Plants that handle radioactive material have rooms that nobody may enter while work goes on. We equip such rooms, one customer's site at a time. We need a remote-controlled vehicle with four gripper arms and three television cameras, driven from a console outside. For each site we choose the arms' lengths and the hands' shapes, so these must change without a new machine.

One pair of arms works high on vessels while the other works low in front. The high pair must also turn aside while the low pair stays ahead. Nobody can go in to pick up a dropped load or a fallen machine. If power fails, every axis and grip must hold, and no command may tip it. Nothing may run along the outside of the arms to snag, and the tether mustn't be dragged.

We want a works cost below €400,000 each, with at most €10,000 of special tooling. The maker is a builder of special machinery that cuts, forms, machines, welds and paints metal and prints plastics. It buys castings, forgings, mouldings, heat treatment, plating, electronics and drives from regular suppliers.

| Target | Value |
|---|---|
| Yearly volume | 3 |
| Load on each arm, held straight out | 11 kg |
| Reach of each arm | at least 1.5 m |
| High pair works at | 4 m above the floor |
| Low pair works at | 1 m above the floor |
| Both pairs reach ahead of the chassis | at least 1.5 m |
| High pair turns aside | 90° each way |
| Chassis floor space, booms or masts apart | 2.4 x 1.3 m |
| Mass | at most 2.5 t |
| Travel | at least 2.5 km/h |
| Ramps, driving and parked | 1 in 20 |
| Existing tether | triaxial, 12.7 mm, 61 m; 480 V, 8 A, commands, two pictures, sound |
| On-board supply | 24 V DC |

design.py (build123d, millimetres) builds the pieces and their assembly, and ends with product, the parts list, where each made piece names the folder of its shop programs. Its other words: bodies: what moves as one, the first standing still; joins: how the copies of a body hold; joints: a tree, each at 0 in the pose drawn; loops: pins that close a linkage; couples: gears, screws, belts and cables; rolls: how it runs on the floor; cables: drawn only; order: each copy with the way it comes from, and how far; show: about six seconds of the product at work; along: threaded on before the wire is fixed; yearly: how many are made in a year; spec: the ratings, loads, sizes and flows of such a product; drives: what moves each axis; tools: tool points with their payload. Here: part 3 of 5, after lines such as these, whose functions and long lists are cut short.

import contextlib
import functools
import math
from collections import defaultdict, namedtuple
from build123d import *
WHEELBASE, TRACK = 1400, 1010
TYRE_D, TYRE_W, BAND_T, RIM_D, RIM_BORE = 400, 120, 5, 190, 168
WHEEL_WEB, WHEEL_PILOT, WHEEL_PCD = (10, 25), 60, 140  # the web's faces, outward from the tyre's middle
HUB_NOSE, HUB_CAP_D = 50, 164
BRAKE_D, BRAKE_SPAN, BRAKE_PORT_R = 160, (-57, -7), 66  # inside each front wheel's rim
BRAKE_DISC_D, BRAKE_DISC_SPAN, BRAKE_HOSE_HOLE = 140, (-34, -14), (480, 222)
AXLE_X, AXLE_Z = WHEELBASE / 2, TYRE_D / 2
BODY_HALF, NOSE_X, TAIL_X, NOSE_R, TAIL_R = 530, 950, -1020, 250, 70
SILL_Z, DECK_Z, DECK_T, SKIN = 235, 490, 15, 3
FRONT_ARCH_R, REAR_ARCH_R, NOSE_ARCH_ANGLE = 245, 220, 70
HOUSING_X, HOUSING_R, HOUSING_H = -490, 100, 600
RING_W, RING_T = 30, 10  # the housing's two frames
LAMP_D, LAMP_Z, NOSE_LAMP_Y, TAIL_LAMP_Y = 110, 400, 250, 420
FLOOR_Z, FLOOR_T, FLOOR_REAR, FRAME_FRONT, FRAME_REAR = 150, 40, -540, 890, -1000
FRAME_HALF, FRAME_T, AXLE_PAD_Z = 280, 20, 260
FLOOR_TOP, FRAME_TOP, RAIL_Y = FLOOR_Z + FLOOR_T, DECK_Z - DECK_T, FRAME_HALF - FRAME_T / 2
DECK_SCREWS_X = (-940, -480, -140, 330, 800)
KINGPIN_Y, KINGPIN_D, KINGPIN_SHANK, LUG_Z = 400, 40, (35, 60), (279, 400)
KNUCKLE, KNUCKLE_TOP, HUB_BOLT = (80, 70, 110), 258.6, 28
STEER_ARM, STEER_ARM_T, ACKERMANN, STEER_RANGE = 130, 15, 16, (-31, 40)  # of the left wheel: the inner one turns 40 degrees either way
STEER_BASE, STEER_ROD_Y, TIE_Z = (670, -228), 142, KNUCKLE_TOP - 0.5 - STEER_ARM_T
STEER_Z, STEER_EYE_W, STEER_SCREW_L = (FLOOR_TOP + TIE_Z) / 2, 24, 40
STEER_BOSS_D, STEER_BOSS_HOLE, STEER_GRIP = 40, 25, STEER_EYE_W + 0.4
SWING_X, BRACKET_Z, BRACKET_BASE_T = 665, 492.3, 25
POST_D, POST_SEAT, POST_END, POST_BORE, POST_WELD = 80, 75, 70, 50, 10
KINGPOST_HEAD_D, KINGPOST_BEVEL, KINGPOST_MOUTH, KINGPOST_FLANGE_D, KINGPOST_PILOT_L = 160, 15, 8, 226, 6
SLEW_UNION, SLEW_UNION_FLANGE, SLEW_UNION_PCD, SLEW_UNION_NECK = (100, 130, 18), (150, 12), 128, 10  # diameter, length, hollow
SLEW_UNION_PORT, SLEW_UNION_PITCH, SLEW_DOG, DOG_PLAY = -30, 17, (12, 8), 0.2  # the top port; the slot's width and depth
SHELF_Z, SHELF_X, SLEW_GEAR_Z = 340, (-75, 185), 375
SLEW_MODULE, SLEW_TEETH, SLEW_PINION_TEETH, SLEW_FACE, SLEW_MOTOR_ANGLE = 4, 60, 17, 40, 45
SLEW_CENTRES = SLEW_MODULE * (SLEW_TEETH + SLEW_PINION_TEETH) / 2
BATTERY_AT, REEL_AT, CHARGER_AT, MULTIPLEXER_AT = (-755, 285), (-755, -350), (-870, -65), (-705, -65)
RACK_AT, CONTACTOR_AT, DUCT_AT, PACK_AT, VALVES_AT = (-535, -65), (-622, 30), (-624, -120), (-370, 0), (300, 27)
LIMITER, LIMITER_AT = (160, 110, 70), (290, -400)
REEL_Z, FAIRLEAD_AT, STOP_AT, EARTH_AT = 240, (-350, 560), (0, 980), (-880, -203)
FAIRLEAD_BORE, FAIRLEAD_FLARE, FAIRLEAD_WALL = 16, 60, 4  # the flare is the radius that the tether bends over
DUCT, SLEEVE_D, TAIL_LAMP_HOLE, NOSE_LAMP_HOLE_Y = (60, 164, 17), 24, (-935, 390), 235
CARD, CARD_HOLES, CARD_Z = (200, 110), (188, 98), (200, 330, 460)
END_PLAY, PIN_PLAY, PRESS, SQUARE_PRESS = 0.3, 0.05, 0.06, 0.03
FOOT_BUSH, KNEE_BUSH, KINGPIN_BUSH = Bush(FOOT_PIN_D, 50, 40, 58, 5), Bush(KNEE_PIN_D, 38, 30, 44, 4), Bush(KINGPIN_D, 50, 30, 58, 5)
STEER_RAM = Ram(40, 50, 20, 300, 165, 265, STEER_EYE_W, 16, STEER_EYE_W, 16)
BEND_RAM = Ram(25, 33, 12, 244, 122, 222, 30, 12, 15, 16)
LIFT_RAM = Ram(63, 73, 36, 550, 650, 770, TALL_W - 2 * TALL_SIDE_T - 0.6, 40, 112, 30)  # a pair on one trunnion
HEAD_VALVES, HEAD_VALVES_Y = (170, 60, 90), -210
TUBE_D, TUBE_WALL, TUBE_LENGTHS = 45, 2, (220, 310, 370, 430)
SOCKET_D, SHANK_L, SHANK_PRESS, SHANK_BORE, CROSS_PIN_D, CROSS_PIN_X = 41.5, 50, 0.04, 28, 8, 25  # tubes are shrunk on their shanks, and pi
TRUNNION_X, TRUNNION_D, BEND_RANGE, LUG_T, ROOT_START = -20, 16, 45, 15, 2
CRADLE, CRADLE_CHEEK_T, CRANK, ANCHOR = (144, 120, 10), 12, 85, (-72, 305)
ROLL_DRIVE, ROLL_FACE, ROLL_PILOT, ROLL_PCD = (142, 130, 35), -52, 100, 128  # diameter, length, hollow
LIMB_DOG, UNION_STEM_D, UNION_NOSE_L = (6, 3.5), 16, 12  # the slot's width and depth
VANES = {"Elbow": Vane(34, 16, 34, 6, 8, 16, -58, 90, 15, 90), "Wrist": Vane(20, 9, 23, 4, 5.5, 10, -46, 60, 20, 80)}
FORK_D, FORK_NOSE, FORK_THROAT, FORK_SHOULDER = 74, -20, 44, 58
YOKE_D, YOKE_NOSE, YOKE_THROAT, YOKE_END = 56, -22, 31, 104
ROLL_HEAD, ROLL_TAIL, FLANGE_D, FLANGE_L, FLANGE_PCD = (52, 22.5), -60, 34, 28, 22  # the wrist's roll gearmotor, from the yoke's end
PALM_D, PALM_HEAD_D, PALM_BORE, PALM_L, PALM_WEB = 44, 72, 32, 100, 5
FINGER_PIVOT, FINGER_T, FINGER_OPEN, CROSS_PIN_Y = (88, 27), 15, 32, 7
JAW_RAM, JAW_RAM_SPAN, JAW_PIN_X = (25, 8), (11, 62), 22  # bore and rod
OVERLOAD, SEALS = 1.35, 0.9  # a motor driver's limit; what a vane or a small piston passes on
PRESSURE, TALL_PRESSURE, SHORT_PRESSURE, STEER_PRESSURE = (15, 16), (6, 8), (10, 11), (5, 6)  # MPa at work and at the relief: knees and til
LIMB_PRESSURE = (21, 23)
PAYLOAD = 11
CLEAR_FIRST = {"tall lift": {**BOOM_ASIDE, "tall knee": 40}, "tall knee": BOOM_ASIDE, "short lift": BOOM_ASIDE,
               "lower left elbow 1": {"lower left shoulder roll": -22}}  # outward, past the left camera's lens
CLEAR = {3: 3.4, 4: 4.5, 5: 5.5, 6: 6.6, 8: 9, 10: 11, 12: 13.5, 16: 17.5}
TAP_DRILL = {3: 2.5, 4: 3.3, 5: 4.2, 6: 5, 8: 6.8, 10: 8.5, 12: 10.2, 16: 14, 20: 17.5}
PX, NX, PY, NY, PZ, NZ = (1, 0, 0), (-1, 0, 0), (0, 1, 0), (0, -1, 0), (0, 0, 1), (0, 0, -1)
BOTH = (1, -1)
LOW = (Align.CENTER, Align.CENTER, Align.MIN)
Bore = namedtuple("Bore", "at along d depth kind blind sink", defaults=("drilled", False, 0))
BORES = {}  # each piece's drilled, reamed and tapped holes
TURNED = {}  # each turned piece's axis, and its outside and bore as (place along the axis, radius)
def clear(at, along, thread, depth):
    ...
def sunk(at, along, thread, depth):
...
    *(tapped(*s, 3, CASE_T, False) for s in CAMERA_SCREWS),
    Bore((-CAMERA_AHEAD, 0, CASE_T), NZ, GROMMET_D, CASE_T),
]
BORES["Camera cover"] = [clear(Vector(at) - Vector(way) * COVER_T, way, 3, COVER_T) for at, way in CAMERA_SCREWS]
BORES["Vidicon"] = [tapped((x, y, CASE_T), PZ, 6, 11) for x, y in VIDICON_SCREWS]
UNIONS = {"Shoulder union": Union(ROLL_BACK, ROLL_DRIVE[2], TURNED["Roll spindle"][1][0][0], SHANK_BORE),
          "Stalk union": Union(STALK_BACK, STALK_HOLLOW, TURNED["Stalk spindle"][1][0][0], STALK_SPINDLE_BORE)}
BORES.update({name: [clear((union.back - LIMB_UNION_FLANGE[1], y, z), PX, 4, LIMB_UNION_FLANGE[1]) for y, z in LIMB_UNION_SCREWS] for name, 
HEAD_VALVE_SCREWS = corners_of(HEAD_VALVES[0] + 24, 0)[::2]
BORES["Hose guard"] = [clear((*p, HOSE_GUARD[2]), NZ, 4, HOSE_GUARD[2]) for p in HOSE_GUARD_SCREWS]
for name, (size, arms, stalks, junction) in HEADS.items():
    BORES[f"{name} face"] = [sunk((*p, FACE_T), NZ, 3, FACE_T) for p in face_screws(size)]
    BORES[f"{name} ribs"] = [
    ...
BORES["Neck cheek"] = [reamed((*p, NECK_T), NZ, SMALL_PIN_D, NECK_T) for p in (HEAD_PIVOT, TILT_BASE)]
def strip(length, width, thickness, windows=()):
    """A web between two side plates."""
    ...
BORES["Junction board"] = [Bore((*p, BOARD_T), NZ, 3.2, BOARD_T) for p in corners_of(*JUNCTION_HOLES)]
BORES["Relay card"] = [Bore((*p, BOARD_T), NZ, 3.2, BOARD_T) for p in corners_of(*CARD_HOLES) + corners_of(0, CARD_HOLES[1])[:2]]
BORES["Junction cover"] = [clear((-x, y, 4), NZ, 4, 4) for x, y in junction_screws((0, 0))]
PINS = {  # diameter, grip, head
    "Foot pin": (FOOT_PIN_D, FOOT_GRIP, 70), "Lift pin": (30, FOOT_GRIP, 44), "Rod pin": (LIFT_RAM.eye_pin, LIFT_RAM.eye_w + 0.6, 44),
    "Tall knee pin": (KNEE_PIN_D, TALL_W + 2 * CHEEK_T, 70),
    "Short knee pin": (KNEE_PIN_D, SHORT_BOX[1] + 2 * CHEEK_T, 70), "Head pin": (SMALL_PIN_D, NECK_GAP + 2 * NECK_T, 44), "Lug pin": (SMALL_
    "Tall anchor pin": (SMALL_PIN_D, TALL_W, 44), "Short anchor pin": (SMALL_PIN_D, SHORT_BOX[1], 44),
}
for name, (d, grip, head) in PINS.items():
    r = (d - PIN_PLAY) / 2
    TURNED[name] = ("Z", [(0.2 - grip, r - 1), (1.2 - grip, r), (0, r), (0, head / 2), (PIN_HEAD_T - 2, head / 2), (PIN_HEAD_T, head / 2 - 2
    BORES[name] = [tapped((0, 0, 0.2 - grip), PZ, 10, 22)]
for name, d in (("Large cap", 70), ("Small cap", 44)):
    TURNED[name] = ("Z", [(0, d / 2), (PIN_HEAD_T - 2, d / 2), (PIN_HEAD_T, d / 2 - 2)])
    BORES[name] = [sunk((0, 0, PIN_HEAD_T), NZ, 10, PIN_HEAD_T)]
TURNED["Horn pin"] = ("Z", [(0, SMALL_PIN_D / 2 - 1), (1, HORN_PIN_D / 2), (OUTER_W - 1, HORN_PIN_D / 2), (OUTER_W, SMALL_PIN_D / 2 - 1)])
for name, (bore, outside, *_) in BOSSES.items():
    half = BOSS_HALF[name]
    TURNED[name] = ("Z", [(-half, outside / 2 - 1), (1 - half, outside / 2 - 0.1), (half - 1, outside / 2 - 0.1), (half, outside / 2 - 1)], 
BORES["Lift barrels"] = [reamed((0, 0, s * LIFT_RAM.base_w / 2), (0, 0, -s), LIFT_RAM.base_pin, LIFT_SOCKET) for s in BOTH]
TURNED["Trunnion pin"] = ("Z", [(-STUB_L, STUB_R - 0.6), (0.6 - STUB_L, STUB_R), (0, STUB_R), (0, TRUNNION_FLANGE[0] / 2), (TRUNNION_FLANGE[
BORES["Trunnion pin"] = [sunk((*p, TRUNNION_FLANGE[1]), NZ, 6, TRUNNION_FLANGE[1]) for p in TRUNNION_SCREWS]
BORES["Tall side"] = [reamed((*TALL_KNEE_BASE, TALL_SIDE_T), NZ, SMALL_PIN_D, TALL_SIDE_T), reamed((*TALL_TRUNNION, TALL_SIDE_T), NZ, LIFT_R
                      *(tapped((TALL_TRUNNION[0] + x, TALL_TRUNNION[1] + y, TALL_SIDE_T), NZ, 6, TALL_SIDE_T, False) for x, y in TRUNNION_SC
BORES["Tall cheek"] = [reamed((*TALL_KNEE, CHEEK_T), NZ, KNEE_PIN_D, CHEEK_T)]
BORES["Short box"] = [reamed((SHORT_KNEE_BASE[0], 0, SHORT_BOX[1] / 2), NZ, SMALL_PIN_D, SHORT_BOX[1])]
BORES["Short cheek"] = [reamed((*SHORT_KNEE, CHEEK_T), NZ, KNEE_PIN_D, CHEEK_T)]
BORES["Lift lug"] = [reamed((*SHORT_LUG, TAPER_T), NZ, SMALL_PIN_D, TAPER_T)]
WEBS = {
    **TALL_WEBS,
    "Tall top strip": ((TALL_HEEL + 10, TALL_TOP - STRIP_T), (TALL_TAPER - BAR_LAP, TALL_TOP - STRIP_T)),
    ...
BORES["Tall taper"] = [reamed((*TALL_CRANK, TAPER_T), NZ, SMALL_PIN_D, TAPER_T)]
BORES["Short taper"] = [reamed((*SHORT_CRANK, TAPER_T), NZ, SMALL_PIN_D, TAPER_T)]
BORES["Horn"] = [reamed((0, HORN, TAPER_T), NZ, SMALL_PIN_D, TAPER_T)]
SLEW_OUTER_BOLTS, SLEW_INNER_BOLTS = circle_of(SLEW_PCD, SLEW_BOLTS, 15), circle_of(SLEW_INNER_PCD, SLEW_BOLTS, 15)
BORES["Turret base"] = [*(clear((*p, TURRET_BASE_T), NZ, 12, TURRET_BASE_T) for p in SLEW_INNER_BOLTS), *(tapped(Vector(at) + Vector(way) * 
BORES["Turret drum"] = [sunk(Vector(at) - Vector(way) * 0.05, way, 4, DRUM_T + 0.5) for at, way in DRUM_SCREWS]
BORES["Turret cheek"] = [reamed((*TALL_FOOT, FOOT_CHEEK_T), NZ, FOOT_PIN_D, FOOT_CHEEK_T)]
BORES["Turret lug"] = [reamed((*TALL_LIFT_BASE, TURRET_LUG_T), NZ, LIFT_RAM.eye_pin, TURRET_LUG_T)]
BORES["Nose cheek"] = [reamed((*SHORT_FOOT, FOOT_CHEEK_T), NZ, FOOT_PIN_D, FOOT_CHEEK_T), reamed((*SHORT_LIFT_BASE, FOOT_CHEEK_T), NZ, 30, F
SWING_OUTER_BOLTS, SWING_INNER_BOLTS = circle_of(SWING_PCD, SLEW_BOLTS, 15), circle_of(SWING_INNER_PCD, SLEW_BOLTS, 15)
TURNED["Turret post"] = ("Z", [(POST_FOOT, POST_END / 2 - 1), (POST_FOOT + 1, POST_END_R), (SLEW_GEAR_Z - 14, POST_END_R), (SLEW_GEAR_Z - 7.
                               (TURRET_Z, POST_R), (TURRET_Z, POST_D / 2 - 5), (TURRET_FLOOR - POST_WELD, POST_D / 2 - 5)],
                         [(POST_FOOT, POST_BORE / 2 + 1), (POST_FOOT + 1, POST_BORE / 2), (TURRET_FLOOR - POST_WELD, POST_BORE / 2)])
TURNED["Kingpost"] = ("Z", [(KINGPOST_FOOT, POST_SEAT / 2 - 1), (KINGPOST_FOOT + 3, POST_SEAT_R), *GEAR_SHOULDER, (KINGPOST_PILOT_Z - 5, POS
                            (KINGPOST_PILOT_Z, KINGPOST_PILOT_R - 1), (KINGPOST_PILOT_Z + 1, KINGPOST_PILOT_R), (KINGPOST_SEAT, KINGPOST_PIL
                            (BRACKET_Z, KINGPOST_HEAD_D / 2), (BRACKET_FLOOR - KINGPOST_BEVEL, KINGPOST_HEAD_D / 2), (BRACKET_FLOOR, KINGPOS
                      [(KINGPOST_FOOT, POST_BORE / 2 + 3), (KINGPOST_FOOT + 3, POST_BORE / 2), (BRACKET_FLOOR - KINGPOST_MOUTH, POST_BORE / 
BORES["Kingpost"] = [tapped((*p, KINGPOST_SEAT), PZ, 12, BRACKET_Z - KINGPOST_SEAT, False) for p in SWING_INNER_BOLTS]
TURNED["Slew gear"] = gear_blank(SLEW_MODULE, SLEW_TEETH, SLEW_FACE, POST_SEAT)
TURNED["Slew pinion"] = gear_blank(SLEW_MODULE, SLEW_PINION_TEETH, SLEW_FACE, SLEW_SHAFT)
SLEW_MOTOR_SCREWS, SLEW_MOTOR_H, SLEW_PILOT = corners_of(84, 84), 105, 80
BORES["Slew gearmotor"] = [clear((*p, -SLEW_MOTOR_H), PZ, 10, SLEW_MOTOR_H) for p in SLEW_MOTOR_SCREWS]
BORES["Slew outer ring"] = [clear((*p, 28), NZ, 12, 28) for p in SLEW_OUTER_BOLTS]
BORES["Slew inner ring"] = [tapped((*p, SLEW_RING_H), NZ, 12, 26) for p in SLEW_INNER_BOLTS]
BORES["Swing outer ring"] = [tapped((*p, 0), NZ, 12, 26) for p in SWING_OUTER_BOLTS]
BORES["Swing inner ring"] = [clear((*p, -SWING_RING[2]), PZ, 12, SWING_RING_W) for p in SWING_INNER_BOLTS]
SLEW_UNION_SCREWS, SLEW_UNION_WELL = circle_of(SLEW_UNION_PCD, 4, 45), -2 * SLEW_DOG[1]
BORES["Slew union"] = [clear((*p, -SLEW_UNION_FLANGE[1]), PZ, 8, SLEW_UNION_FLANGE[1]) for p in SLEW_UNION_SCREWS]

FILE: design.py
def make_slew_union():
    """Hangs under the turret's shelf, with three ports on each side; it drops out through the floor"""
    (d, length, _), (flange_d, flange_t), race, well = SLEW_UNION, SLEW_UNION_FLANGE, POST_BORE / 2, POST_END / 2 + 2
    with BuildPart() as part:
        turn("Z", [(-length, d / 2 - 3), (3 - length, d / 2), (-flange_t, d / 2), (-flange_t, flange_d / 2), (0, flange_d / 2)],
             [(-length, race + 6), (6 - length, race + 6), (6 - length, race), (SLEW_UNION_WELL, race), (SLEW_UNION_WELL, well), (0, well)])
        drill(BORES["Slew union"])
    return part.part


def make_slew_union_rotor():
    """Its dog lies in the turret post's slot. The six hoses start on its neck, and the trunk passes through its hollow"""
    (_, length, hollow), (width, depth), collar, neck = SLEW_UNION, SLEW_DOG, POST_END / 2 - 1, (POST_BORE - DOG_PLAY) / 2
    shaft = (POST_BORE - PIN_PLAY) / 2
    with BuildPart() as part:
        turn("Z", [(SLEW_UNION_WELL + 0.1, collar), (-0.5, collar)])
        with Locations(*((0, s * ((width - DOG_PLAY) / 2 + 20), -depth - 0.5) for s in BOTH)):
            Box(POST_END, 40, depth, align=LOW, mode=Mode.SUBTRACT)
        turn("Z", [(-length, shaft + 6), (5.9 - length, shaft + 6), (5.9 - length, shaft), (-depth - 0.5, shaft), (-depth - 0.5, neck), (SLEW_UNION_NECK - 1, neck), (SLEW_UNION_NECK, neck - 1)])
        Cylinder(hollow / 2, 2 * length, mode=Mode.SUBTRACT)
    return part.part


# ---------------------------------------------------------------- pieces: frame
PACK, VALVE_PITCH, VALVE_COUNT = (280, 470, 250), 54, 8
VALVES = (150, VALVE_COUNT * VALVE_PITCH + 22, 130)
PACK_SCREWS, VALVE_SCREWS = corners_of(PACK[0] + 24, 400, PACK_AT), corners_of(VALVES[0] + 24, 340, VALVES_AT)
LIMITER_SCREWS = corners_of(0, LIMITER[1] + 24)[:2]
SLEW_MOTOR_AT = polar(SLEW_CENTRES, SLEW_MOTOR_ANGLE)
TIE_X, TIE_Y = polar(STEER_ARM, 180 + ACKERMANN, (AXLE_X, KINGPIN_Y))
FLOOR_HALF, BAY_FRONT, BAY_HALF, TRAY_T = FRAME_HALF + 15, -200, PACK[1] / 2 + 10, 20
TRAY_SCREWS = corners_of(260, 2 * RAIL_Y, PACK_AT)
BORES["Floor plate"] = [*(tapped((*p, FLOOR_T), NZ, 8, 18) for p in VALVE_SCREWS + [(LIMITER_AT[0] + x, LIMITER_AT[1] + y) for x, y in LIMITER_SCREWS]),
                        Bore((*STEER_BASE, FLOOR_T), NZ, STEER_BOSS_HOLE, FLOOR_T), *(tapped((*p, 0), PZ, 10, 20) for p in TRAY_SCREWS)]
BORES["Pack tray"] = [*(tapped((*p, TRAY_T), NZ, 8, TRAY_T, False) for p in PACK_SCREWS), *(sunk((*p, 0), PZ, 10, TRAY_T) for p in TRAY_SCREWS)]


def make_floor_plate():
    """Its weight steadies the booms. The power pack, both slew motors, the slew union and the screw of the steering rod are reached through it from below."""
    half, wing = FLOOR_HALF, BODY_HALF - 20
    side = [(BAY_FRONT, BAY_HALF, 10), (FLOOR_REAR, BAY_HALF, 10), (FLOOR_REAR, half, 10), (-450, half, 10), (-450, wing, 30), (390, wing, 30), (390, half, 10), (520, half, 10), (520, FRAME_HALF), (FRAME_FRONT, FRAME_HALF)]
    hatches = [Pos(x + SLEW_MOTOR_AT[0], SLEW_MOTOR_AT[1]) * window(-63, -278, 70, 63, 10) for x in (0, SWING_X)]
    return plate(rounded([(x, -y, *r) for x, y, *r in side] + side[::-1]), FLOOR_T, BORES["Floor plate"], [*hatches, window(-115, -80, 80, 80, 10), disc(50, (TIE_X, STEER_ROD_Y))])


def make_pack_tray():
    return plate(window(FLOOR_REAR, -FLOOR_HALF, BAY_FRONT + 10, FLOOR_HALF, 10), TRAY_T, BORES["Pack tray"])


AXLE_SCREWS, SHELF_SCREWS = [(-AXLE_X + s * 62) for s in BOTH], (-50, 168)
BORES["Rail"] = [*(tapped((x, FRAME_TOP, FRAME_T / 2), NY, 10, 20) for x in DECK_SCREWS_X), *(tapped((x, AXLE_PAD_Z, FRAME_T / 2), PY, 10, 24) for x in AXLE_SCREWS),
                 *(clear((x + dx, SHELF_Z + FRAME_T / 2, FRAME_T), NZ, 10, FRAME_T) for x in (0, SWING_X) for dx in SHELF_SCREWS)]


def make_rail():
    front = FRAME_FRONT - FRAME_T
    outline = [(FLOOR_REAR + 15, FLOOR_TOP), (front, FLOOR_TOP), (front, FRAME_TOP), (FRAME_REAR, FRAME_TOP), (FRAME_REAR, AXLE_PAD_Z, 30), (FLOOR_REAR - 40, AXLE_PAD_Z, 30)]
    return plate(rounded(outline), FRAME_T, BORES["Rail"], [window(520, 228, 660, 284, 12), window(-420, 260, -130, 410, 40), window(195, 255, 415, 410, 15), *(disc(SLEEVE_D, p) for p in (TAIL_LAMP_HOLE, BRAKE_HOSE_HOLE))])


NOSE_LAMP_HOLES = [(LAMP_Z - FLOOR_TOP, s * NOSE_LAMP_HOLE_Y) for s in BOTH]


def make_front_plate():
    return strip(FRAME_TOP - FLOOR_TOP, 2 * FRAME_HALF, FRAME_T, [disc(SLEEVE_D, p) for p in NOSE_LAMP_HOLES])


def make_cable_sleeve():
    return grommet(SLEEVE_D, 18, FRAME_T)


def make_rear_plate():
    return strip(FRAME_TOP - AXLE_PAD_Z - 40, 2 * (FRAME_HALF - FRAME_T), FRAME_T)


SHELF_TOOLING = corners_of(160, 440, (sum(SHELF_X) / 2, 0))
BORES["Shelf"] = [reamed((0, 0, FRAME_T), NZ, POST_END + 10, FRAME_T), reamed((*SLEW_MOTOR_AT, FRAME_T), NZ, SLEW_PILOT, FRAME_T),
                  *(tapped((SLEW_MOTOR_AT[0] + x, SLEW_MOTOR_AT[1] + y, FRAME_T), NZ, 10, FRAME_T, False) for x, y in SLEW_MOTOR_SCREWS),
                  *(clear((*p, FRAME_T), NZ, 6, FRAME_T) for p in SHELF_TOOLING), *(tapped((*p, FRAME_T), NZ, 8, FRAME_T, False) for p in SLEW_UNION_SCREWS),
                  *(tapped((x, s * (FRAME_HALF - FRAME_T), FRAME_T / 2), (0, -s, 0), 10, 18) for x in SHELF_SCREWS for s in BOTH)]


def make_shelf():
    """Its middle bore holds the turret post's bush; under the kingpost it passes the hoses. Both shelves are screwed in as spacers while the frame is welded; their ends and the rails' lands stay unpainted."""
    half = FRAME_HALF - FRAME_T
    return plate(rounded([(SHELF_X[0], -half), (SHELF_X[1], -half), (SHELF_X[1], half), (SHELF_X[0], half)]), FRAME_T, BORES["Shelf"])


BORES["Kingpin lug"] = [reamed((0, 0, FRAME_T), NZ, KINGPIN_BUSH.outside, FRAME_T)]


def make_kingpin_lug():
    root = FRAME_HALF - KINGPIN_Y
    return plate(belt([(-40, root, 0), (40, root, 0), (0, 0, 40)]), FRAME_T, BORES["Kingpin lug"])


def make_kingpin_web():
    """Ties both lugs together, so that the wheel's load doesn't bend the lower one."""
    return strip(KINGPIN_Y - FRAME_HALF - 38, LUG_Z[1] - LUG_Z[0] - FRAME_T, FRAME_T)


# ---------------------------------------------------------------- pieces: steering and wheels
HUB_SCREWS = corners_of(2 * HUB_BOLT, 2 * HUB_BOLT, (0, AXLE_Z))
BORES["Knuckle block"] = [*(clear((x, -KNUCKLE[1] / 2, z), PY, 10, KNUCKLE[1]) for x, z in HUB_SCREWS), reamed((0, 0, KNUCKLE_TOP), NZ, KINGPIN_SHANK[0], KINGPIN_SHANK[1] + 4)._replace(blind=True)]

def make_knuckle_block():
    with BuildPart() as part:
        with Locations((0, 0, KNUCKLE_TOP - KNUCKLE[2])):
            Box(*KNUCKLE, align=LOW)
        drill(BORES["Knuckle block"])
    return part.part


BORES["Steering arm"] = [reamed((0, 0, STEER_ARM_T), NZ, KINGPIN_SHANK[0], STEER_ARM_T), tapped((-STEER_ARM, 0, STEER_ARM_T), NZ, 12, STEER_ARM_T, False)]


def make_steering_arm():
    return plate(belt([(-STEER_ARM, 0, 19), (0, 0, 32)]), STEER_ARM_T, BORES["Steering arm"])


ARM_TOP, KINGPIN_TOP = KNUCKLE_TOP + STEER_ARM_T, LUG_Z[1] + FRAME_T + KINGPIN_BUSH.flange_t + 0.2
KINGPIN_END, KINGPIN_SEAT_R = KNUCKLE_TOP - KINGPIN_SHANK[1], (KINGPIN_SHANK[0] + PRESS) / 2
TURNED["Kingpin"] = ("Z", [(KINGPIN_END, KINGPIN_SEAT_R - 1), (KINGPIN_END + 1, KINGPIN_SEAT_R), (ARM_TOP, KINGPIN_SEAT_R), (ARM_TOP, (KINGPIN_D - PIN_PLAY) / 2), (KINGPIN_TOP - 1, (KINGPIN_D - PIN_PLAY) / 2), (KINGPIN_TOP, KINGPIN_D / 2 - 1)])
BORES["Kingpin"] = [tapped((0, 0, KINGPIN_TOP), NZ, 10, 22)]


def make_kingpin():
    return lathe_piece("Kingpin")


BORES["Tie rod"] = [*(reamed((0, s * TIE_Y, STEER_ARM_T), NZ, 16, STEER_ARM_T) for s in BOTH), Bore((0, STEER_ROD_Y, STEER_ARM_T), NZ, STEER_BOSS_HOLE, STEER_ARM_T)]


def make_tie_rod():
    """Widest where the cylinder pushes on it from below."""
    return plate(belt([(0, -TIE_Y, 18), (17, STEER_ROD_Y, 18), (0, TIE_Y, 18), (-17, STEER_ROD_Y, 18)]), STEER_ARM_T, BORES["Tie rod"])


STEER_BOSS_H, STEER_SPIGOT_R = STEER_Z - STEER_GRIP / 2 - FLOOR_TOP, STEER_BOSS_HOLE / 2 - 0.1
STEER_SEAT_Z, STEER_SEAT_R = STEER_BOSS_H + STEER_GRIP - STEER_SCREW_L, STEER_RAM.base_pin / 2
TURNED["Steering boss"] = ("Z", [(-STEER_ARM_T, STEER_SPIGOT_R - 1), (1 - STEER_ARM_T, STEER_SPIGOT_R), (0, STEER_SPIGOT_R), (0, STEER_BOSS_D / 2), (STEER_BOSS_H - 1, STEER_BOSS_D / 2), (STEER_BOSS_H, STEER_BOSS_D / 2 - 1)],
                           [(-STEER_ARM_T, TAP_DRILL[12] / 2), (STEER_SEAT_Z, TAP_DRILL[12] / 2), (STEER_SEAT_Z, STEER_SEAT_R), (STEER_BOSS_H - 0.5, STEER_SEAT_R), (STEER_BOSS_H, STEER_SEAT_R + 0.5)])
BORES["Steering boss"] = [tapped((0, 0, STEER_SEAT_Z), NZ, 12, STEER_SEAT_Z + STEER_ARM_T, False)]


def make_steering_boss():
    """Fillet-welded on the floor plate, and under the tie rod. It reaches to the cylinder's eye, and its H7 seat holds the shank of the shoulder screw"""
    return lathe_piece("Steering boss")


def make_tyre():
    half = TYRE_W / 2
    with BuildPart() as part:
        turn("Z", [(-half, TYRE_D / 2 - 42), (-half + 42, TYRE_D / 2, -44), (half - 42, TYRE_D / 2), (half, TYRE_D / 2 - 42, -44)], [(-half, RIM_D / 2 + BAND_T), (half, RIM_D / 2 + BAND_T)])
    return part.part


def make_steel_band():
    """Sold 0.4 mm under the wheel's diameter, and drawn as stretched on it"""
    with BuildPart() as part:
        Cylinder(RIM_D / 2 + BAND_T, TYRE_W)
        Cylinder(RIM_D / 2, TYRE_W, mode=Mode.SUBTRACT)
    return part.part


WHEEL_STUDS = circle_of(WHEEL_PCD, 5)
TURNED["Wheel"] = ("Z", [(2 - TYRE_W / 2, RIM_D / 2 - 1), (4 - TYRE_W / 2, (RIM_D + 0.08) / 2), (TYRE_W / 2 - 2, (RIM_D + 0.08) / 2)],
                   [(2 - TYRE_W / 2, RIM_BORE / 2), (WHEEL_WEB[0], RIM_BORE / 2), (WHEEL_WEB[0], WHEEL_PILOT / 2), (WHEEL_WEB[1], WHEEL_PILOT / 2), (WHEEL_WEB[1], RIM_BORE / 2), (TYRE_W / 2 - 2, RIM_BORE / 2)])
BORES["Wheel"] = [clear((*p, WHEEL_WEB[1]), NZ, 12, WHEEL_WEB[1] - WHEEL_WEB[0]) for p in WHEEL_STUDS]
TURNED["Hub cap"] = ("Z", [(0, HUB_CAP_D / 2), (6, HUB_CAP_D / 2), (14, 20)])
BORES["Hub cap"] = [sunk((0, 0, 14), NZ, 10, 14)]


def make_wheel():
    return lathe_piece("Wheel")


def make_hub_cap():
    return lathe_piece("Hub cap")


HUB_FOOT = KINGPIN_Y + KNUCKLE[1] / 2 - TRACK / 2
HUB_OUTLINE = [(WHEEL_WEB[0] - 16, 81), (WHEEL_WEB[0], 81), (WHEEL_WEB[0], WHEEL_PILOT / 2 - 0.03), (HUB_NOSE, WHEEL_PILOT / 2 - 0.03)]
BORES["Hub flange"] = BORES["Axle shaft"] = [*(tapped((*p, WHEEL_WEB[0]), NZ, 12, 16, False) for p in WHEEL_STUDS), tapped((0, 0, HUB_NOSE), NZ, 10, 20)]
BORES["Hub carrier"] = [tapped((*p, HUB_FOOT), PZ, 10, 14) for p in corners_of(2 * HUB_BOLT, 2 * HUB_BOLT)]


def make_hub_carrier():
    """Its drum holds the springs, the release piston and the brake's fixed plates; the port lies at the bottom of its inner face"""
    (back, front), (near, far), r, room = BRAKE_SPAN, BRAKE_DISC_SPAN, BRAKE_D / 2, BRAKE_DISC_D / 2 + 0.5
    with BuildPart() as part:
        turn("Z", [(HUB_FOOT, 50), (back, 50), (back, r - 4), (back + 4, r), (front, r)],
             [(HUB_FOOT, 0), (HUB_FOOT + 6, 0), (HUB_FOOT + 6, 26.05), (HUB_FOOT + 16, 26.05), (HUB_FOOT + 16, 22.03), (near - 0.3, 22.03), (near - 0.3, room), (far + 0.3, room), (far + 0.3, 22.03), (front, 22.03)])
        drill(BORES["Hub carrier"])
    return part.part


def make_hub_flange():
    (near, far), r = BRAKE_DISC_SPAN, BRAKE_DISC_D / 2
    with BuildPart() as part:
        turn("Z", [(HUB_FOOT + 6.1, 26), (HUB_FOOT + 15.9, 26), (HUB_FOOT + 15.9, 22), (near, 22), (near, r), (far, r), (far, 22), (HUB_OUTLINE[0][0], 22), *HUB_OUTLINE])
        drill(BORES["Hub flange"])
    return part.part


AXLE_HALF = TRACK / 2 - 12
BORES["Transaxle"] = [clear((x + AXLE_X, s * RAIL_Y, AXLE_PAD_Z - AXLE_Z - 20), PZ, 10, 20) for x in AXLE_SCREWS for s in BOTH]


def make_transaxle():
    """Axle tubes, differential, spur case, motor and spring brake"""
    with BuildPart() as part:
        Cylinder(42, 2 * AXLE_HALF, rotation=(90, 0, 0))
        Cylinder(95, 170, rotation=(90, 0, 0))
        extrude(Plane.XZ.offset(85).location * belt([(0, 0, 100), (-110, 140, 88)]), 60, NY)
        with Locations(Pos(-110, -85, 140) * Rot(-90, 0, 0)):
            Cylinder(85, 270, align=LOW)
            Cylinder(68, 320, align=LOW)
        with Locations(*((0, s * RAIL_Y, AXLE_PAD_Z - AXLE_Z - 10) for s in BOTH)):
            Box(160, 44, 20)
        with Locations(*((0, s * RAIL_Y, 22) for s in BOTH)):
            Box(70, 44, 44)
        for s in BOTH:
            with Locations(Pos(0, s * AXLE_HALF, 0) * Rot(s * 90, 0, 0)):
                Cylinder(20.03, 400, align=LOW, mode=Mode.SUBTRACT)
                with Locations((0, 0, 20)):
                    Cylinder(28.05, 20, align=LOW, mode=Mode.SUBTRACT)
        drill(BORES["Transaxle"])
    return part.part


def make_axle_shaft():
    with BuildPart() as part:
        turn("Z", [(-410, 20), (-51.9, 20), (-51.9, 28), (-32.1, 28), (-32.1, 20), (HUB_OUTLINE[0][0], 20), *HUB_OUTLINE])
        drill(BORES["Axle shaft"])
    return part.part


# ---------------------------------------------------------------- pieces: deck, skirts and housing
def plan(front, front_r, inset):
    """The body's outline from its tail to a front edge."""
    half, back = BODY_HALF - inset, TAIL_X + inset
    return rounded([(back, -half, TAIL_R - inset), (front - inset, -half, front_r - inset), (front - inset, half, front_r - inset), (back, half, TAIL_R - inset)])


EDGE_Z, RETURN = DECK_Z - DECK_T / 2, 20
SKIRT_SPAN = (TAIL_X + TAIL_R + RETURN, NOSE_X - NOSE_R - RETURN)
SKIRT_SCREWS_X, NOSE_SCREWS_Y, TAIL_SCREWS_Y = (-880, -500, -120, 260, 640), (-150, 0, 150), (-330, 0, 330)
TOP_Z = DECK_Z + HOUSING_H
HOUSING_SCREWS = [(x, s * (BODY_HALF - SKIN - RING_W / 2)) for x in (-900, -640) for s in BOTH] + [(x, s * 220) for x in (TAIL_X + SKIN + RING_W / 2, HOUSING_X - SKIN - RING_W / 2) for s in BOTH]
LID_SCREWS = [(x, y + 40) if abs(y) < 300 else (x + 40, y) for x, y in HOUSING_SCREWS]
BATTERY, CHARGER, MULTIPLEXER, CONTACTOR = (390, 350, 440), (170, 230, 260), (90, 230, 330), (50, 60, 90)
UNIT_SCREWS = {
    "Battery": corners_of(320, BATTERY[1] + 24), "Charger": corners_of(CHARGER[0] + 24, 180)[::3], "Multiplexer": corners_of(50, MULTIPLEXER[1] + 24)[::3],
    "Contactor": corners_of(0, CONTACTOR[1] + 24)[:2], "Reel stand": corners_of(300, 226), "Rack": corners_of(0, 180, (-32, 0))[:2],
}
UNITS_AT = {"Battery": BATTERY_AT, "Charger": CHARGER_AT, "Multiplexer": MULTIPLEXER_AT, "Contactor": CONTACTOR_AT, "Reel stand": REEL_AT, "Rack": RACK_AT}
DECK_SCREWS = [(x, s * RAIL_Y) for x in DECK_SCREWS_X for s in BOTH]
BORES["Deck plate"] = [
    *(sunk((*p, DECK_T), NZ, 10, DECK_T) for p in DECK_SCREWS),
    *(sunk((SWING_X + x, y, DECK_T), NZ, 12, DECK_T) for x, y in SWING_OUTER_BOLTS),
    *(tapped((*p, DECK_T), NZ, 12, DECK_T, False) for p in SLEW_OUTER_BOLTS),
    *(tapped((*p, DECK_T), NZ, 6, DECK_T, False) for p in HOUSING_SCREWS),
    *(tapped((UNITS_AT[name][0] + x, UNITS_AT[name][1] + y, DECK_T), NZ, 8, DECK_T, False) for name, spots in UNIT_SCREWS.items() for x, y in spots),
    tapped((*EARTH_AT, DECK_T), NZ, 8, DECK_T, False),
    *(tapped((x, s * (BODY_HALF - SKIN), DECK_T / 2), (0, -s, 0), 4, 11) for x in SKIRT_SCREWS_X for s in BOTH),
    *(tapped((NOSE_X - SKIN, y, DECK_T / 2), NX, 4, 11) for y in NOSE_SCREWS_Y),
    *(tapped((TAIL_X + SKIN, y, DECK_T / 2), PX, 4, 11) for y in TAIL_SCREWS_Y),
]


def make_duct_trim():
    return edge_trim(DUCT, DECK_T)


def make_earth_stud():
    with BuildPart() as part:
        turn("Z", [(-12, 4), (26, 4)])
        for z in (0, 12):
            with BuildSketch(Plane.XY.offset(z)):
                RegularPolygon(6.5, 6, major_radius=False)
            extrude(amount=6.5)
    return part.part


def make_deck_plate():
    return plate(plan(NOSE_X, NOSE_R, SKIN), DECK_T, BORES["Deck plate"], [disc(POST_D + 10), disc(KINGPOST_FLANGE_D + 3, (SWING_X, 0)), Pos(*DUCT_AT) * cable_way(DUCT)])


def arch_foot(r):
    return math.sqrt(r**2 - (SILL_Z - AXLE_Z) ** 2)


ARCH_AT_SEAM = AXLE_Z + math.sqrt(FRONT_ARCH_R**2 - (AXLE_X - SKIRT_SPAN[1]) ** 2)
SKIRT_BORES = {side: [sunk((x, EDGE_Z, SKIN * (side > 0)), (0, 0, -side), 4, SKIN) for x in SKIRT_SCREWS_X] for side in BOTH}
BORES["Right skirt"], BORES["Left skirt"] = SKIRT_BORES[1], SKIRT_BORES[-1]

def skirt(name):
    rear, front = SKIRT_SPAN[0] + 0.5, SKIRT_SPAN[1] - 0.5
    outline = [(rear, DECK_Z), (rear, SILL_Z), (-AXLE_X - arch_foot(REAR_ARCH_R), SILL_Z), (-AXLE_X, AXLE_Z + REAR_ARCH_R, -REAR_ARCH_R), (arch_foot(REAR_ARCH_R) - AXLE_X, SILL_Z, -REAR_ARCH_R),
               (AXLE_X - arch_foot(FRONT_ARCH_R), SILL_Z), (front, ARCH_AT_SEAM, -FRONT_ARCH_R), (front, DECK_Z), (rear, DECK_Z)]
    return plate(Face(Wire(chain(outline))), SKIN, BORES[name])


def make_right_skirt():
    return skirt("Right skirt")


def make_left_skirt():
    return skirt("Left skirt")


def wrap(x, radius, end, z0, z1):
    """Extrudes a panel that crosses the body at x, turns both corners and runs along the sides to an end."""
    way, inner = math.copysign(1, x - end), BODY_HALF - SKIN
    section = rounded([(end, -BODY_HALF), (x, -BODY_HALF, radius), (x, BODY_HALF, radius), (end, BODY_HALF),
                       (end, inner), (x - way * SKIN, inner, radius - SKIN), (x - way * SKIN, -inner, radius - SKIN), (end, -inner)])
    extrude(Pos(0, 0, z0) * section, z1 - z0, PZ)


NOSE_ARCH_RUN = math.radians(NOSE_ARCH_ANGLE) * (NOSE_R - SKIN / 2)
NOSE_ARCH_R = (NOSE_ARCH_RUN**2 + (ARCH_AT_SEAM - SILL_Z) ** 2) / (2 * (ARCH_AT_SEAM - SILL_Z))  # in the flat
LAMP_STUD = 16
BORES["Nose panel"] = [*(sunk((NOSE_X, y, EDGE_Z), NX, 4, SKIN) for y in NOSE_SCREWS_Y), *(Bore((NOSE_X, s * NOSE_LAMP_Y, LAMP_Z), NX, LAMP_STUD + 0.5, SKIN) for s in BOTH)]


def make_nose_panel():
    centre = (NOSE_X - NOSE_R, BODY_HALF - NOSE_R)
    sections = []
    for k in range(15):
        share = k / 14 * 1.03
        z = ARCH_AT_SEAM - NOSE_ARCH_R + math.sqrt(NOSE_ARCH_R**2 - (share * NOSE_ARCH_RUN) ** 2)
        near, far = (polar(NOSE_R + r, 90 - share * NOSE_ARCH_ANGLE, centre) for r in (-12, 8))
        sections.append(Wire.make_polygon([(*near, AXLE_Z - 50), (*far, AXLE_Z - 50), (*far, z), (*near, z)]))
    arch = Solid.make_loft(sections)
    with BuildPart() as part:
        wrap(NOSE_X, NOSE_R, SKIRT_SPAN[1], SILL_Z, DECK_Z)
        add([arch, arch.mirror(Plane.XZ)], mode=Mode.SUBTRACT)
        with Locations((centre[0], 0, ARCH_AT_SEAM)):
            Box(100, 3 * BODY_HALF, 300, align=(Align.MAX, Align.CENTER, Align.MAX), mode=Mode.SUBTRACT)
        drill(BORES["Nose panel"])
    return part.part


BORES["Tail panel"] = [
    *(sunk((TAIL_X, y, z), PX, 4, SKIN) for y in TAIL_SCREWS_Y for z in (EDGE_Z, TOP_Z - RING_T / 2)),
    *(Bore((TAIL_X, s * TAIL_LAMP_Y, LAMP_Z), PX, LAMP_STUD + 0.5, SKIN) for s in BOTH),
    Bore((TAIL_X, *STOP_AT), PX, 22.5, SKIN), Bore((TAIL_X, *FAIRLEAD_AT), PX, 25, SKIN),
]
VENT, VENTS = (180, 8), [(y, z) for y in (-65, 285) for z in (*range(700, 900, 30), TOP_Z - 30)]  # the top row lets the battery's gas out


def make_tail_panel():
    with BuildPart() as part:
        wrap(TAIL_X, TAIL_R, SKIRT_SPAN[0], SILL_Z, TOP_Z)
        with BuildSketch(Plane.YZ.offset(TAIL_X)):
            with Locations(*VENTS):
                SlotOverall(*VENT)
        extrude(amount=SKIN, mode=Mode.SUBTRACT)
        drill(BORES["Tail panel"])
    return part.part


def make_housing():
    with BuildPart() as part:
        wrap(HOUSING_X, HOUSING_R, SKIRT_SPAN[0] + 0.5, DECK_Z + 0.5, TOP_Z)
    return part.part


BORES["Housing frame"] = [
    *(clear((*p, RING_T), NZ, 6, RING_T) for p in HOUSING_SCREWS), *(tapped((*p, RING_T), NZ, 4, RING_T, False) for p in LID_SCREWS),
    *(tapped((TAIL_X + SKIN, y, RING_T / 2), PX, 4, 11) for y in TAIL_SCREWS_Y),
]
BORES["Housing lid"] = [sunk((*p, SKIN), NZ, 4, SKIN) for p in LID_SCREWS]


def make_housing_frame():
    return plate(plan(HOUSING_X, HOUSING_R, SKIN), RING_T, BORES["Housing frame"], [plan(HOUSING_X, HOUSING_R, SKIN + RING_W)])


def make_housing_lid():
    return plate(plan(HOUSING_X, HOUSING_R, 0), SKIN, BORES["Housing lid"])


def make_lamp():
    with BuildPart() as part:
        turn("Z", [(-22, LAMP_STUD / 2), (0, LAMP_STUD / 2), (0, LAMP_D / 2 - 3), (22, LAMP_D / 2), (30, LAMP_D / 2 - 4, -9)], [(-22, 4), (4, 4), (4, 30), (22, 45), (22, 48), (30, 48)])
    return part.part


def make_lamp_glass():
    with BuildPart() as part:
        turn("Z", [(22, 47.9), (30, 47.9), (44, 0, -90)])
    return part.part


def nut(d, across, height):
    with BuildPart() as part:
        with BuildSketch():
            RegularPolygon(across / 2, 6, major_radius=False)
            Circle(d / 2, mode=Mode.SUBTRACT)
        extrude(amount=height)
    return part.part


def make_stop_button():
    with BuildPart() as part:
        turn("Z", [(-50, 9.5), (-18, 9.5), (-18, 11), (0, 11), (0, 15), (8, 15), (8, 9), (16, 9), (16, 20), (22, 20), (28, 0, -40)])
    return part.part


def make_fairlead():
    throat, rim, back = FAIRLEAD_BORE / 2, FAIRLEAD_BORE / 2 + FAIRLEAD_FLARE, FAIRLEAD_FLARE - FAIRLEAD_WALL
    neck = math.sqrt(back**2 - (rim - 22) ** 2)
    with BuildPart() as part:
        turn("Z", [(-16, 12.5), (0, 12.5), (0, 22), (neck, 22), (back, rim, back), (FAIRLEAD_FLARE, rim)], [(-16, throat + 2), (-14, throat, 2), (0, throat), (FAIRLEAD_FLARE, rim, FAIRLEAD_FLARE)])
    return part.part


# ---------------------------------------------------------------- pieces: power and control units
UNIT_FOOT = 6
UNIT_SCREWS.update({"Power pack": corners_of(PACK[0] + 24, 400), "Valve bank": corners_of(VALVES[0] + 24, 340), "Load limiter": LIMITER_SCREWS, "Head valves": HEAD_VALVE_SCREWS})
BORES.update({name: [clear((*p, UNIT_FOOT), NZ, 8, UNIT_FOOT) for p in spots] for name, spots in UNIT_SCREWS.items() if name != "Rack"})


def foot(name, size):
    """The flange that a unit is screwed down by."""
    length, width = (max(size[k], 2 * max(abs(p[k]) for p in UNIT_SCREWS[name]) + 20) for k in (0, 1))
    Box(length, width, UNIT_FOOT, align=LOW)
    drill(BORES[name])


def make_battery():
    with BuildPart() as part:
        foot("Battery", BATTERY)
        Box(*BATTERY, align=LOW)
        with Locations((0, 0, BATTERY[2])):
            with GridLocations(95, 105, 4, 3):
                Cylinder(16, 14, align=LOW)
        with Locations(*((s * 140, -155, BATTERY[2]) for s in BOTH)):
            Cylinder(9, 22, align=LOW)
    return part.part


def make_charger():
    with BuildPart() as part:
        foot("Charger", CHARGER)
        Box(*CHARGER, align=LOW)
        with Locations((0, 0, CHARGER[2])):
            with GridLocations(0, 22, 1, 7):
                Box(CHARGER[0], 4, 30, align=LOW)
    return part.part


def make_multiplexer():
    with BuildPart() as part:
        foot("Multiplexer", MULTIPLEXER)
        Box(*MULTIPLEXER, align=LOW)
        with Locations((0, 0, MULTIPLEXER[2])):
            with GridLocations(0, 36, 1, 6):
                Cylinder(11, 16, align=LOW)
    return part.part


def make_contactor():
    with BuildPart() as part:
        foot("Contactor", CONTACTOR)
        Box(*CONTACTOR, align=LOW)
        with Locations(*((s * 14, 12, CONTACTOR[2]) for s in BOTH)):
            Cylinder(5, 16, align=LOW)
    return part.part


def make_power_pack():
    with BuildPart() as part:
        foot("Power pack", PACK)
        with Locations((0, -110, 0)):
            Box(PACK[0], 250, PACK[2] - 30, align=LOW)
            Cylinder(25, PACK[2], align=LOW)
        with Locations((0, 35, 0)):
            Box(150, 40, 190, align=LOW)
        with Locations(Pos(0, 55, 105) * Rot(-90, 0, 0)):
            Cylinder(70, 175, align=LOW)
        with Locations((105, 70, 0)):
            Cylinder(28, 170, align=LOW)
    return part.part


def make_valve_bank():
    with BuildPart() as part:
        foot("Valve bank", VALVES)
        Box(VALVES[0], VALVES[1], 70, align=LOW)
        with Locations((0, 0, 70)):
            with GridLocations(0, VALVE_PITCH, 1, VALVE_COUNT):
                Box(64, 46, 50, align=LOW)
                with Locations(Pos(0, 0, 27) * Rot(0, 90, 0)):
                    Cylinder(19, VALVES[0])
    return part.part


def make_head_valves():
    """A manifold with a valve each for the tilt and both shoulder cylinders, and the limbs' outlets at its ends."""
    with BuildPart() as part:
        foot("Head valves", HEAD_VALVES)
        Box(*HEAD_VALVES, align=LOW)
        with Locations((0, 0, HEAD_VALVES[2])):
            with GridLocations(38, 0, 3, 1):
                Cylinder(16, 45, align=LOW)
    return part.part


def make_load_limiter():
    with BuildPart() as part:
        foot("Load limiter", LIMITER)
        Box(*LIMITER, align=LOW)
    return part.part


def make_reel_stand():
    with BuildPart() as part:
        foot("Reel stand", (330, 200))
        for y in (100, -88):
            extrude(Plane.XZ.offset(-y).location * belt([(-120, UNIT_FOOT, 0), (120, UNIT_FOOT, 0), (0, REEL_Z, 45)]), 12, NY)
        with Locations(Pos(0, 100, REEL_Z) * Rot(-90, 0, 0)):
            Cylinder(40, 55, align=LOW)
        with Locations(Pos(0, 0, REEL_Z) * Rot(90, 0, 0)):
            Cylinder(20, 180)
    return part.part


def make_reel_drum():
    """With its 61 m of tether wound on."""
    with BuildPart() as part:
        turn("Z", [(-87.8, 30), (-78, 30), (-78, 205), (-74, 205), (-74, 180), (74, 180), (74, 205), (78, 205), (78, 30), (87.8, 30)], [(-87.8, 20.04), (87.8, 20.04)])
    return part.part


RACK, RACK_FOOT = (250, 540), 55
CARD_STANDOFFS = [(hole.at[0], middle + hole.at[1]) for middle in CARD_Z for hole in BORES["Relay card"]]
BORES["Rack"] = [*(clear((*p, SKIN), NZ, 8, SKIN) for p in UNIT_SCREWS["Rack"]), *(tapped((-SKIN, y, z), PX, 3, SKIN, False) for y, z in CARD_STANDOFFS)]


def make_rack():
    section = rounded([(-RACK_FOOT, 0), (0, 0, 2 * SKIN), (0, RACK[1]), (-SKIN, RACK[1]), (-SKIN, SKIN, SKIN), (-RACK_FOOT, SKIN)])
    with BuildPart() as part:
        extrude(Plane.XZ.location * section, RACK[0] / 2, both=True)
        drill(BORES["Rack"])
    return part.part


# ---------------------------------------------------------------- putting it together
PLAN = Rot(0, 0, -90)  # X forward, Y to the left, Z up
SIDE = Plane((0, 0, 0), x_dir=NY, z_dir=NX).location  # X forward, Y up, Z to the right
LYING = Plane((0, 0, 0), x_dir=PZ, z_dir=PX).location  # lays a piece's Z along X
OVER = Rot(180, 0, 0)
SCREW_NAMES = {"ISO4762": "Cap screw", "ISO7380": "Button screw", "ISO10642": "Countersunk screw", "ISO4026": "Set screw"}
CAP, BUTTON, FLAT, GRUB = SCREW_NAMES

places, bodies = defaultdict(list), defaultdict(list)
joins, joints, couples, loops, drives, tools, cables, order = [], [], [], [], [], [], [], []
benches = [order]


def point(frame, *p):
    return [round(v, 3) for v in (frame * Pos(*p)).position]


def toward(frame, way):
    return [round(v, 6) for v in ((frame * Pos(*way)).position - frame.position).normalized()]


def place(piece, body, at):
    places[piece].append(at)
    bodies[body].append(f"{piece}-{len(places[piece])}")
    return bodies[body][-1]


def step(copies, frame=None, way=None, travel=0):
    """way is a direction in the frame, or a list of moves from the place outward."""
    if isinstance(way, list):
        benches[-1].append({"put": copies, "path": [[round(v * Vector(move).length, 3) for v in toward(frame, move)] for move in way]})
    else:
        benches[-1].append({"put": copies, **({"from": toward(frame, way), "travel": travel} if way else {})})


def fit(piece, body, at, way=None, travel=0, **joined):
    """Places a copy as a step of its own; it comes from way, in its own axes. Keywords name its joins."""
    copy = place(piece, body, at)
    step([copy], at, way, travel)
    joins.extend([copy, other, kind] for kind, others in joined.items() for other in ([others] if isinstance(others, str) else others))
    return copy


def fit_unit(parts, frame=None, way=None, travel=0):
    """Places the parts of one bought unit in one step."""
    copies = [place(*part) for part in parts]
    step(copies, frame, way, travel)
    return copies


@contextlib.contextmanager
def aside(name, frame, way, travel=0):
    """What is fitted inside this block is built on a bench, and then put in as one."""
    benches.append([])
    yield
    steps = benches.pop()
    benches[-1].append({"group": name, "steps": steps})
    step([f"@{name}"], frame, way, travel)


def bolt(kind, d, length, body, frame, seats):
    """Screws, class 10.9 and set with thread-locking compound, into the holes that start at seats, each (point, way in)."""
    for at, along, *_ in seats:
        fit(f"{SCREW_NAMES[kind]} M{d}x{length}", body, frame * Plane(at, z_dir=-Vector(along)).location, PZ, length + 2)


def seats(piece, thread):
    return [b for b in BORES[piece] if b.d == CLEAR[thread]]


def joint(name, on, moves, frame, axis=PZ, span=None, now=0, kind="hinge"):
    joints.append({"name": name, "type": kind, "on": on, "moves": moves, "at": point(frame, 0, 0, 0), "axis": toward(frame, axis),
                   **({"range": [round(end - now, 2) for end in span]} if span else {}), **({"after": CLEAR_FIRST[name]} if name in CLEAR_FIRST else {})})


def drive(name, by, rated, peak, speed):
    drives.append({"joint": name, "by": list(by), "rated": round(rated), "peak": round(peak), "speed": round(speed, 1), "brake": True})


def ram_drive(name, by, ram, levers, speed, pressure=PRESSURE):
    """Rated with the shortest lever at which it meets its full load, the peak with its longest. The tall boom's pair lifts by pushing, all others by pulling."""
    area = math.pi / 4 * (2 * ram.bore**2 if ram is LIFT_RAM else ram.bore**2 - ram.rod**2)
    drive(name, by, *(area * mpa * lever / 1000 for mpa, lever in zip(pressure, levers)), speed)


def geared(name, on, frame, axis, ratio, pinion, wheel):
    """A pinion, on a body of its own, that turns with the joint it drives."""
    joint(f"{name} pinion", on, f"{name} pinion", frame, axis)
    couples.append({"follows": f"{name} pinion", "drive": name, "ratio": ratio, "between": [pinion, wheel]})


def meshed(gear_angle, teeth, toward_pinion, pinion_teeth):
    """The pinion's angle at which its teeth enter the gear's gaps."""
    return toward_pinion + 180 + ((toward_pinion - gear_angle) * teeth + 180) / pinion_teeth


def bushes(piece, body, frame, half, into):
    for side in (frame, frame * OVER):
        fit(piece, body, side * Pos(0, 0, -half), NZ, 45, press=into)


def pin(piece, body, frame):
    """A headed pin from the right, with its cap on the left."""
    _, grip, head = PINS[piece]
    fit(piece, body, frame * Pos(0, 0, grip / 2), PZ, grip + 5)
    cap(body, frame * OVER * Pos(0, 0, grip / 2), "Large cap" if head > 50 else "Small cap")


def cap(body, frame, piece):
    fit(piece, body, frame, PZ, 10)
    bolt(FLAT, 10, 25, body, frame, seats(piece, 10))


def pair(piece, body, frame, inner, thickness, **joined):
    """Two plates, one on each side of a link, their inner faces at +-inner."""
    return [fit(piece, body, frame * Pos(0, 0, z), (0, 0, s), 20, **joined) for s, z in ((1, inner), (-1, -inner - thickness))]


def fit_bolted(piece, at, travel, body="chassis"):
    fit(piece, body, at, PZ, travel)
    bolt(CAP, 8, 20, body, at, seats(piece, 8))


def fit_web(piece, body, frame, **joined):
    (x0, y0), (x1, y1) = WEBS[piece]
    return fit(piece, body, frame * Pos(x0, y0) * Rot(0, 0, math.degrees(math.atan2(y1 - y0, x1 - x0))) * Rot(-90, 0, 0), PY if joined else None, 20, **joined)


def cylinder(name, piece, spec, on, moved, base, tip, way=None, travel=0):
    """A hydraulic cylinder between two pins; base and tip are frames with Z along them."""
    reach = Vector(point(base.inverse() * tip, 0, 0, 0))
    line = base * Rot(0, 0, math.degrees(math.atan2(reach.Y, reach.X)))
    length = math.hypot(reach.X, reach.Y)
    tip = line * Pos(length, 0)
    plural = "s" * (spec is LIFT_RAM)
    copies = fit_unit([(f"{piece} barrel{plural}", f"{name} barrel", line), (f"{piece} rod{plural}", f"{name} rod", tip)], line, way, travel)
    joint(f"{name} barrel", on, f"{name} barrel", line)
    joint(f"{name} rod", f"{name} barrel", f"{name} rod", line, PX, (spec.closed, spec.closed + spec.stroke), length, "slide")
    loops.append({"between": [f"{name} rod", moved], "at": point(tip, 0, 0, 0), "axis": toward(tip, PZ)})
    return copies, line


# ---------------------------------------------------------------- limbs
Socket = namedtuple("Socket", "copy mouth pin")  # the open end of a tube or yoke, and the length of its cross pin


def cross_pin(body, frame, length, into):
    fit(f"Dowel {CROSS_PIN_D}x{length}", body, frame * Pos(0, 0, -length / 2), PZ, length + 5, press=into)


def fit_tube(length, body, at, on_shank):
    tube = fit(f"Tube {length}", body, at, PX, SHANK_L + 5, press=on_shank)
    cross_pin(body, at * Pos(CROSS_PIN_X, 0), TUBE_D, tube)
    return Socket(tube, at * Pos(length, 0), TUBE_D)

def fit_union(name, on, drive_at, moves, spindle_at):
    union = UNIONS[name]
    fit_unit([(name, on, drive_at), (f"{name} rotor", moves, spindle_at)], drive_at, NX, union.end + UNION_NOSE_L - union.back + 5)
    bolt(CAP, 4, 12, on, drive_at, BORES[name])


def shoulder(side, head, at, inward, bracket, bend, roll):
    """A cylinder nods the cradle, and the drive in the cradle rolls the arm. inward is the side of the trunnion that the cylinder stands on."""
    body, root, cradle = f"{side} cradle", f"{side} root", at * Rot(0, 0, bend)
    spindle, plate_at, sides = cradle * Rot(roll, 0, 0), cradle * Pos(ROLL_FACE, 0) * LYING, {1: cradle, -1: cradle * OVER}
    with aside(body, at, NX, 60):
        seat = fit("Cradle plate", body, plate_at)
        cheeks = pair("Cradle cheek", body, cradle, CRADLE[0] / 2, CRADLE_CHEEK_T, weld=seat)
    for cheek, half in zip(cheeks, sides.values()):
        fit("Dowel 16x26", body, half * Pos(0, 0, CRADLE[0] / 2), [(0, 0, -40), (60, 0, 0)], press=cheek)
    name, plane = f"{side} shoulder bend", inward * (LUG_INNER + LUG_T / 2)
    anchor = at * Pos(*ANCHOR, plane)
    by, line = cylinder(name, "Shoulder", BEND_RAM, head, body, anchor, cradle * Pos(-CRANK, 0, plane), NY, 80)
    fit("Dowel 12x30", head, anchor * Pos(0, 0, -BEND_RAM.base_w / 2), PZ, 35, press=bracket)
    joint(name, head, body, at, PZ, (-BEND_RANGE, BEND_RANGE), bend)
    ram_drive(name, by, BEND_RAM, (57, CRANK), 15, LIMB_PRESSURE)
    motor = fit_unit([("Roll drive", body, cradle), ("Roll flange", root, spindle)], cradle, NX, 70)
    bolt(CAP, 8, 20, body, plate_at, seats("Cradle plate", 8))
    fit("Shoulder screw 16x16", body, sides[inward] * Pos(-CRANK, 0, CRADLE[0] / 2 + CRADLE_CHEEK_T + 16), PZ, 35)
    shaft = fit("Roll spindle", root, spindle, PX, 80)
    bolt(CAP, 8, 20, root, spindle, seats("Roll spindle", 8))
    fit_union("Shoulder union", body, cradle, root, spindle)
    joint(f"{side} shoulder roll", body, root, cradle, PX, (-180, 180), roll)
    drive(f"{side} shoulder roll", motor, 280, 280 * OVERLOAD, 15)
    return shaft, {"cradle": (body, cradle), "spindle": (root, spindle), "ram": (f"{name} barrel", line), "inward": inward}


def vane_joint(name, size, on, moves, socket, clocking, angle, fork, across):
    """A vane actuator in a socket, and the fork that it swings."""
    vane = VANES[size]
    axis = socket.mouth * Pos(-vane.shoulder, 0) * Rot(clocking, 0, 0)
    link = axis * Rot(0, 0, angle)
    case, rotor = fit_unit([(f"{size} actuator", on, axis), (f"{size} rotor", moves, link)], axis, PX, vane.tail + 5)
    joins.append([case, socket.copy, "press"])
    cross_pin(on, socket.mouth * Pos(-CROSS_PIN_X, 0), socket.pin, socket.copy)
    copy = fit(fork, moves, link, PX, 70)
    fit(f"Square pin {vane.square}x{across}", moves, link, PZ, across + 5, press=[copy, rotor])
    joint(name, on, moves, axis, PZ, (-vane.span, vane.span), angle)
    drive(name, (case, rotor), *(vane_torque(vane, mpa) for mpa in LIMB_PRESSURE), vane.speed)
    return copy, link, (vane, on, axis, moves, link)


def elbows(limb, body, socket, lengths, bends):
    """Each elbow with its next tube. The boot is drawn on over that tube, and stretched over the joint."""
    hinges = []
    for k, (length, angle) in enumerate(zip(lengths, bends), 1):
        on, body, before = body, f"{limb} link {k}", socket.copy
        fork, link, hinge = vane_joint(f"{limb} elbow {k}", "Elbow", on, body, socket, 0, angle, "Elbow fork", FORK_D - 2)
        socket = fit_tube(length, body, link * Pos(FORK_SHOULDER, 0), fork)
        gaiter = place(f"Boot {abs(angle)}", on, hinge[2] * Rot(180 * (angle < 0), 0, 0))
        benches[-1].append({"put": [gaiter], "along": socket.copy})
        joins.extend([gaiter, tube, "glue"] for tube in (before, socket.copy))
        joints[-1]["flexes"] = gaiter
        hinges.append(hinge)
    return body, socket, hinges


def roll_unit(name, on, moves, holder, yoke_at, angle, span):
    mouth = yoke_at * Pos(YOKE_END, 0)
    motor = fit_unit([("Roll gearmotor", on, mouth), ("Roll output", moves, mouth * Rot(angle, 0, 0))], yoke_at, PX, 5 - ROLL_TAIL)
    joins.append([motor[0], holder, "press"])
    bolt(FLAT, 5, 12, on, yoke_at, BORES["Hand yoke"])
    joint(name, on, moves, mouth, PX, span, angle * bool(span))
    drive(name, motor, 10, 20, 60)
    return yoke_at * Rot(angle, 0, 0)


def fit_hand(side, body, at, hand, opening):
    """Each pin of the crosshead turns a finger by the fork in its heel, as one tooth of a rack would."""
    name, travel = f"{side} jaws", JAW_HALF_STROKE * (2 * opening / FINGER_OPEN - 1)
    cross, dowel_name = at * Pos(FINGER_PIVOT[0] + travel, 0), f"Dowel 6x{hand.pin}"
    shell = fit(hand.palm, body, at, PX, 35)
    bolt(CAP, 4, 12, body, at, [((PALM_WEB, y, z), NX) for y, z in FLANGE_SCREWS])
    with aside(name, at, PX, PALM_L):
        ram = fit_unit([("Jaw barrel", body, at), ("Jaw rod", name, cross)])
        crosshead = fit("Crosshead", name, cross, PX, 12)
        pins = [fit("Dowel 5x24", name, cross * Pos(0, s * CROSS_PIN_Y, -12), PZ, 28, press=crosshead) for s in BOTH]
    fit(dowel_name, body, at * Pos(JAW_PIN_X, 0, -hand.pin / 2), PZ, 80, press=shell)
    joint(name, body, name, cross, PX, (-JAW_HALF_STROKE, JAW_HALF_STROKE), travel, "slide")
    drive(name, ram, *(SEALS * mpa * math.pi / 4 * (JAW_RAM[0] ** 2 - JAW_RAM[1] ** 2) for mpa in LIMB_PRESSURE), 2)  # 760 N at the claw's tips
    for number, half, tooth in zip((1, 2), (at, at * OVER), pins):
        digit, pivot = f"{side} finger {number}", half * Pos(*FINGER_PIVOT)
        copy = place(hand.finger, digit, pivot * Rot(0, 0, opening) * Pos(0, 0, -FINGER_T / 2))
        step([copy], pivot * Rot(0, 0, opening - FINGER_OPEN / 2), PY, 50)
        fit(dowel_name, body, pivot * Pos(0, 0, -hand.pin / 2), PZ, hand.pin + 5, press=shell)
        joint(digit, body, digit, pivot)
        couples.append({"follows": digit, "drive": name, "ratio": round(FINGER_OPEN / 2 / JAW_HALF_STROKE, 3), "between": [copy, tooth]})
    tools.append({"on": shell, "at": point(at, FINGER_PIVOT[0] + hand.reach - 12, 0, 0), "payload_kg": PAYLOAD})
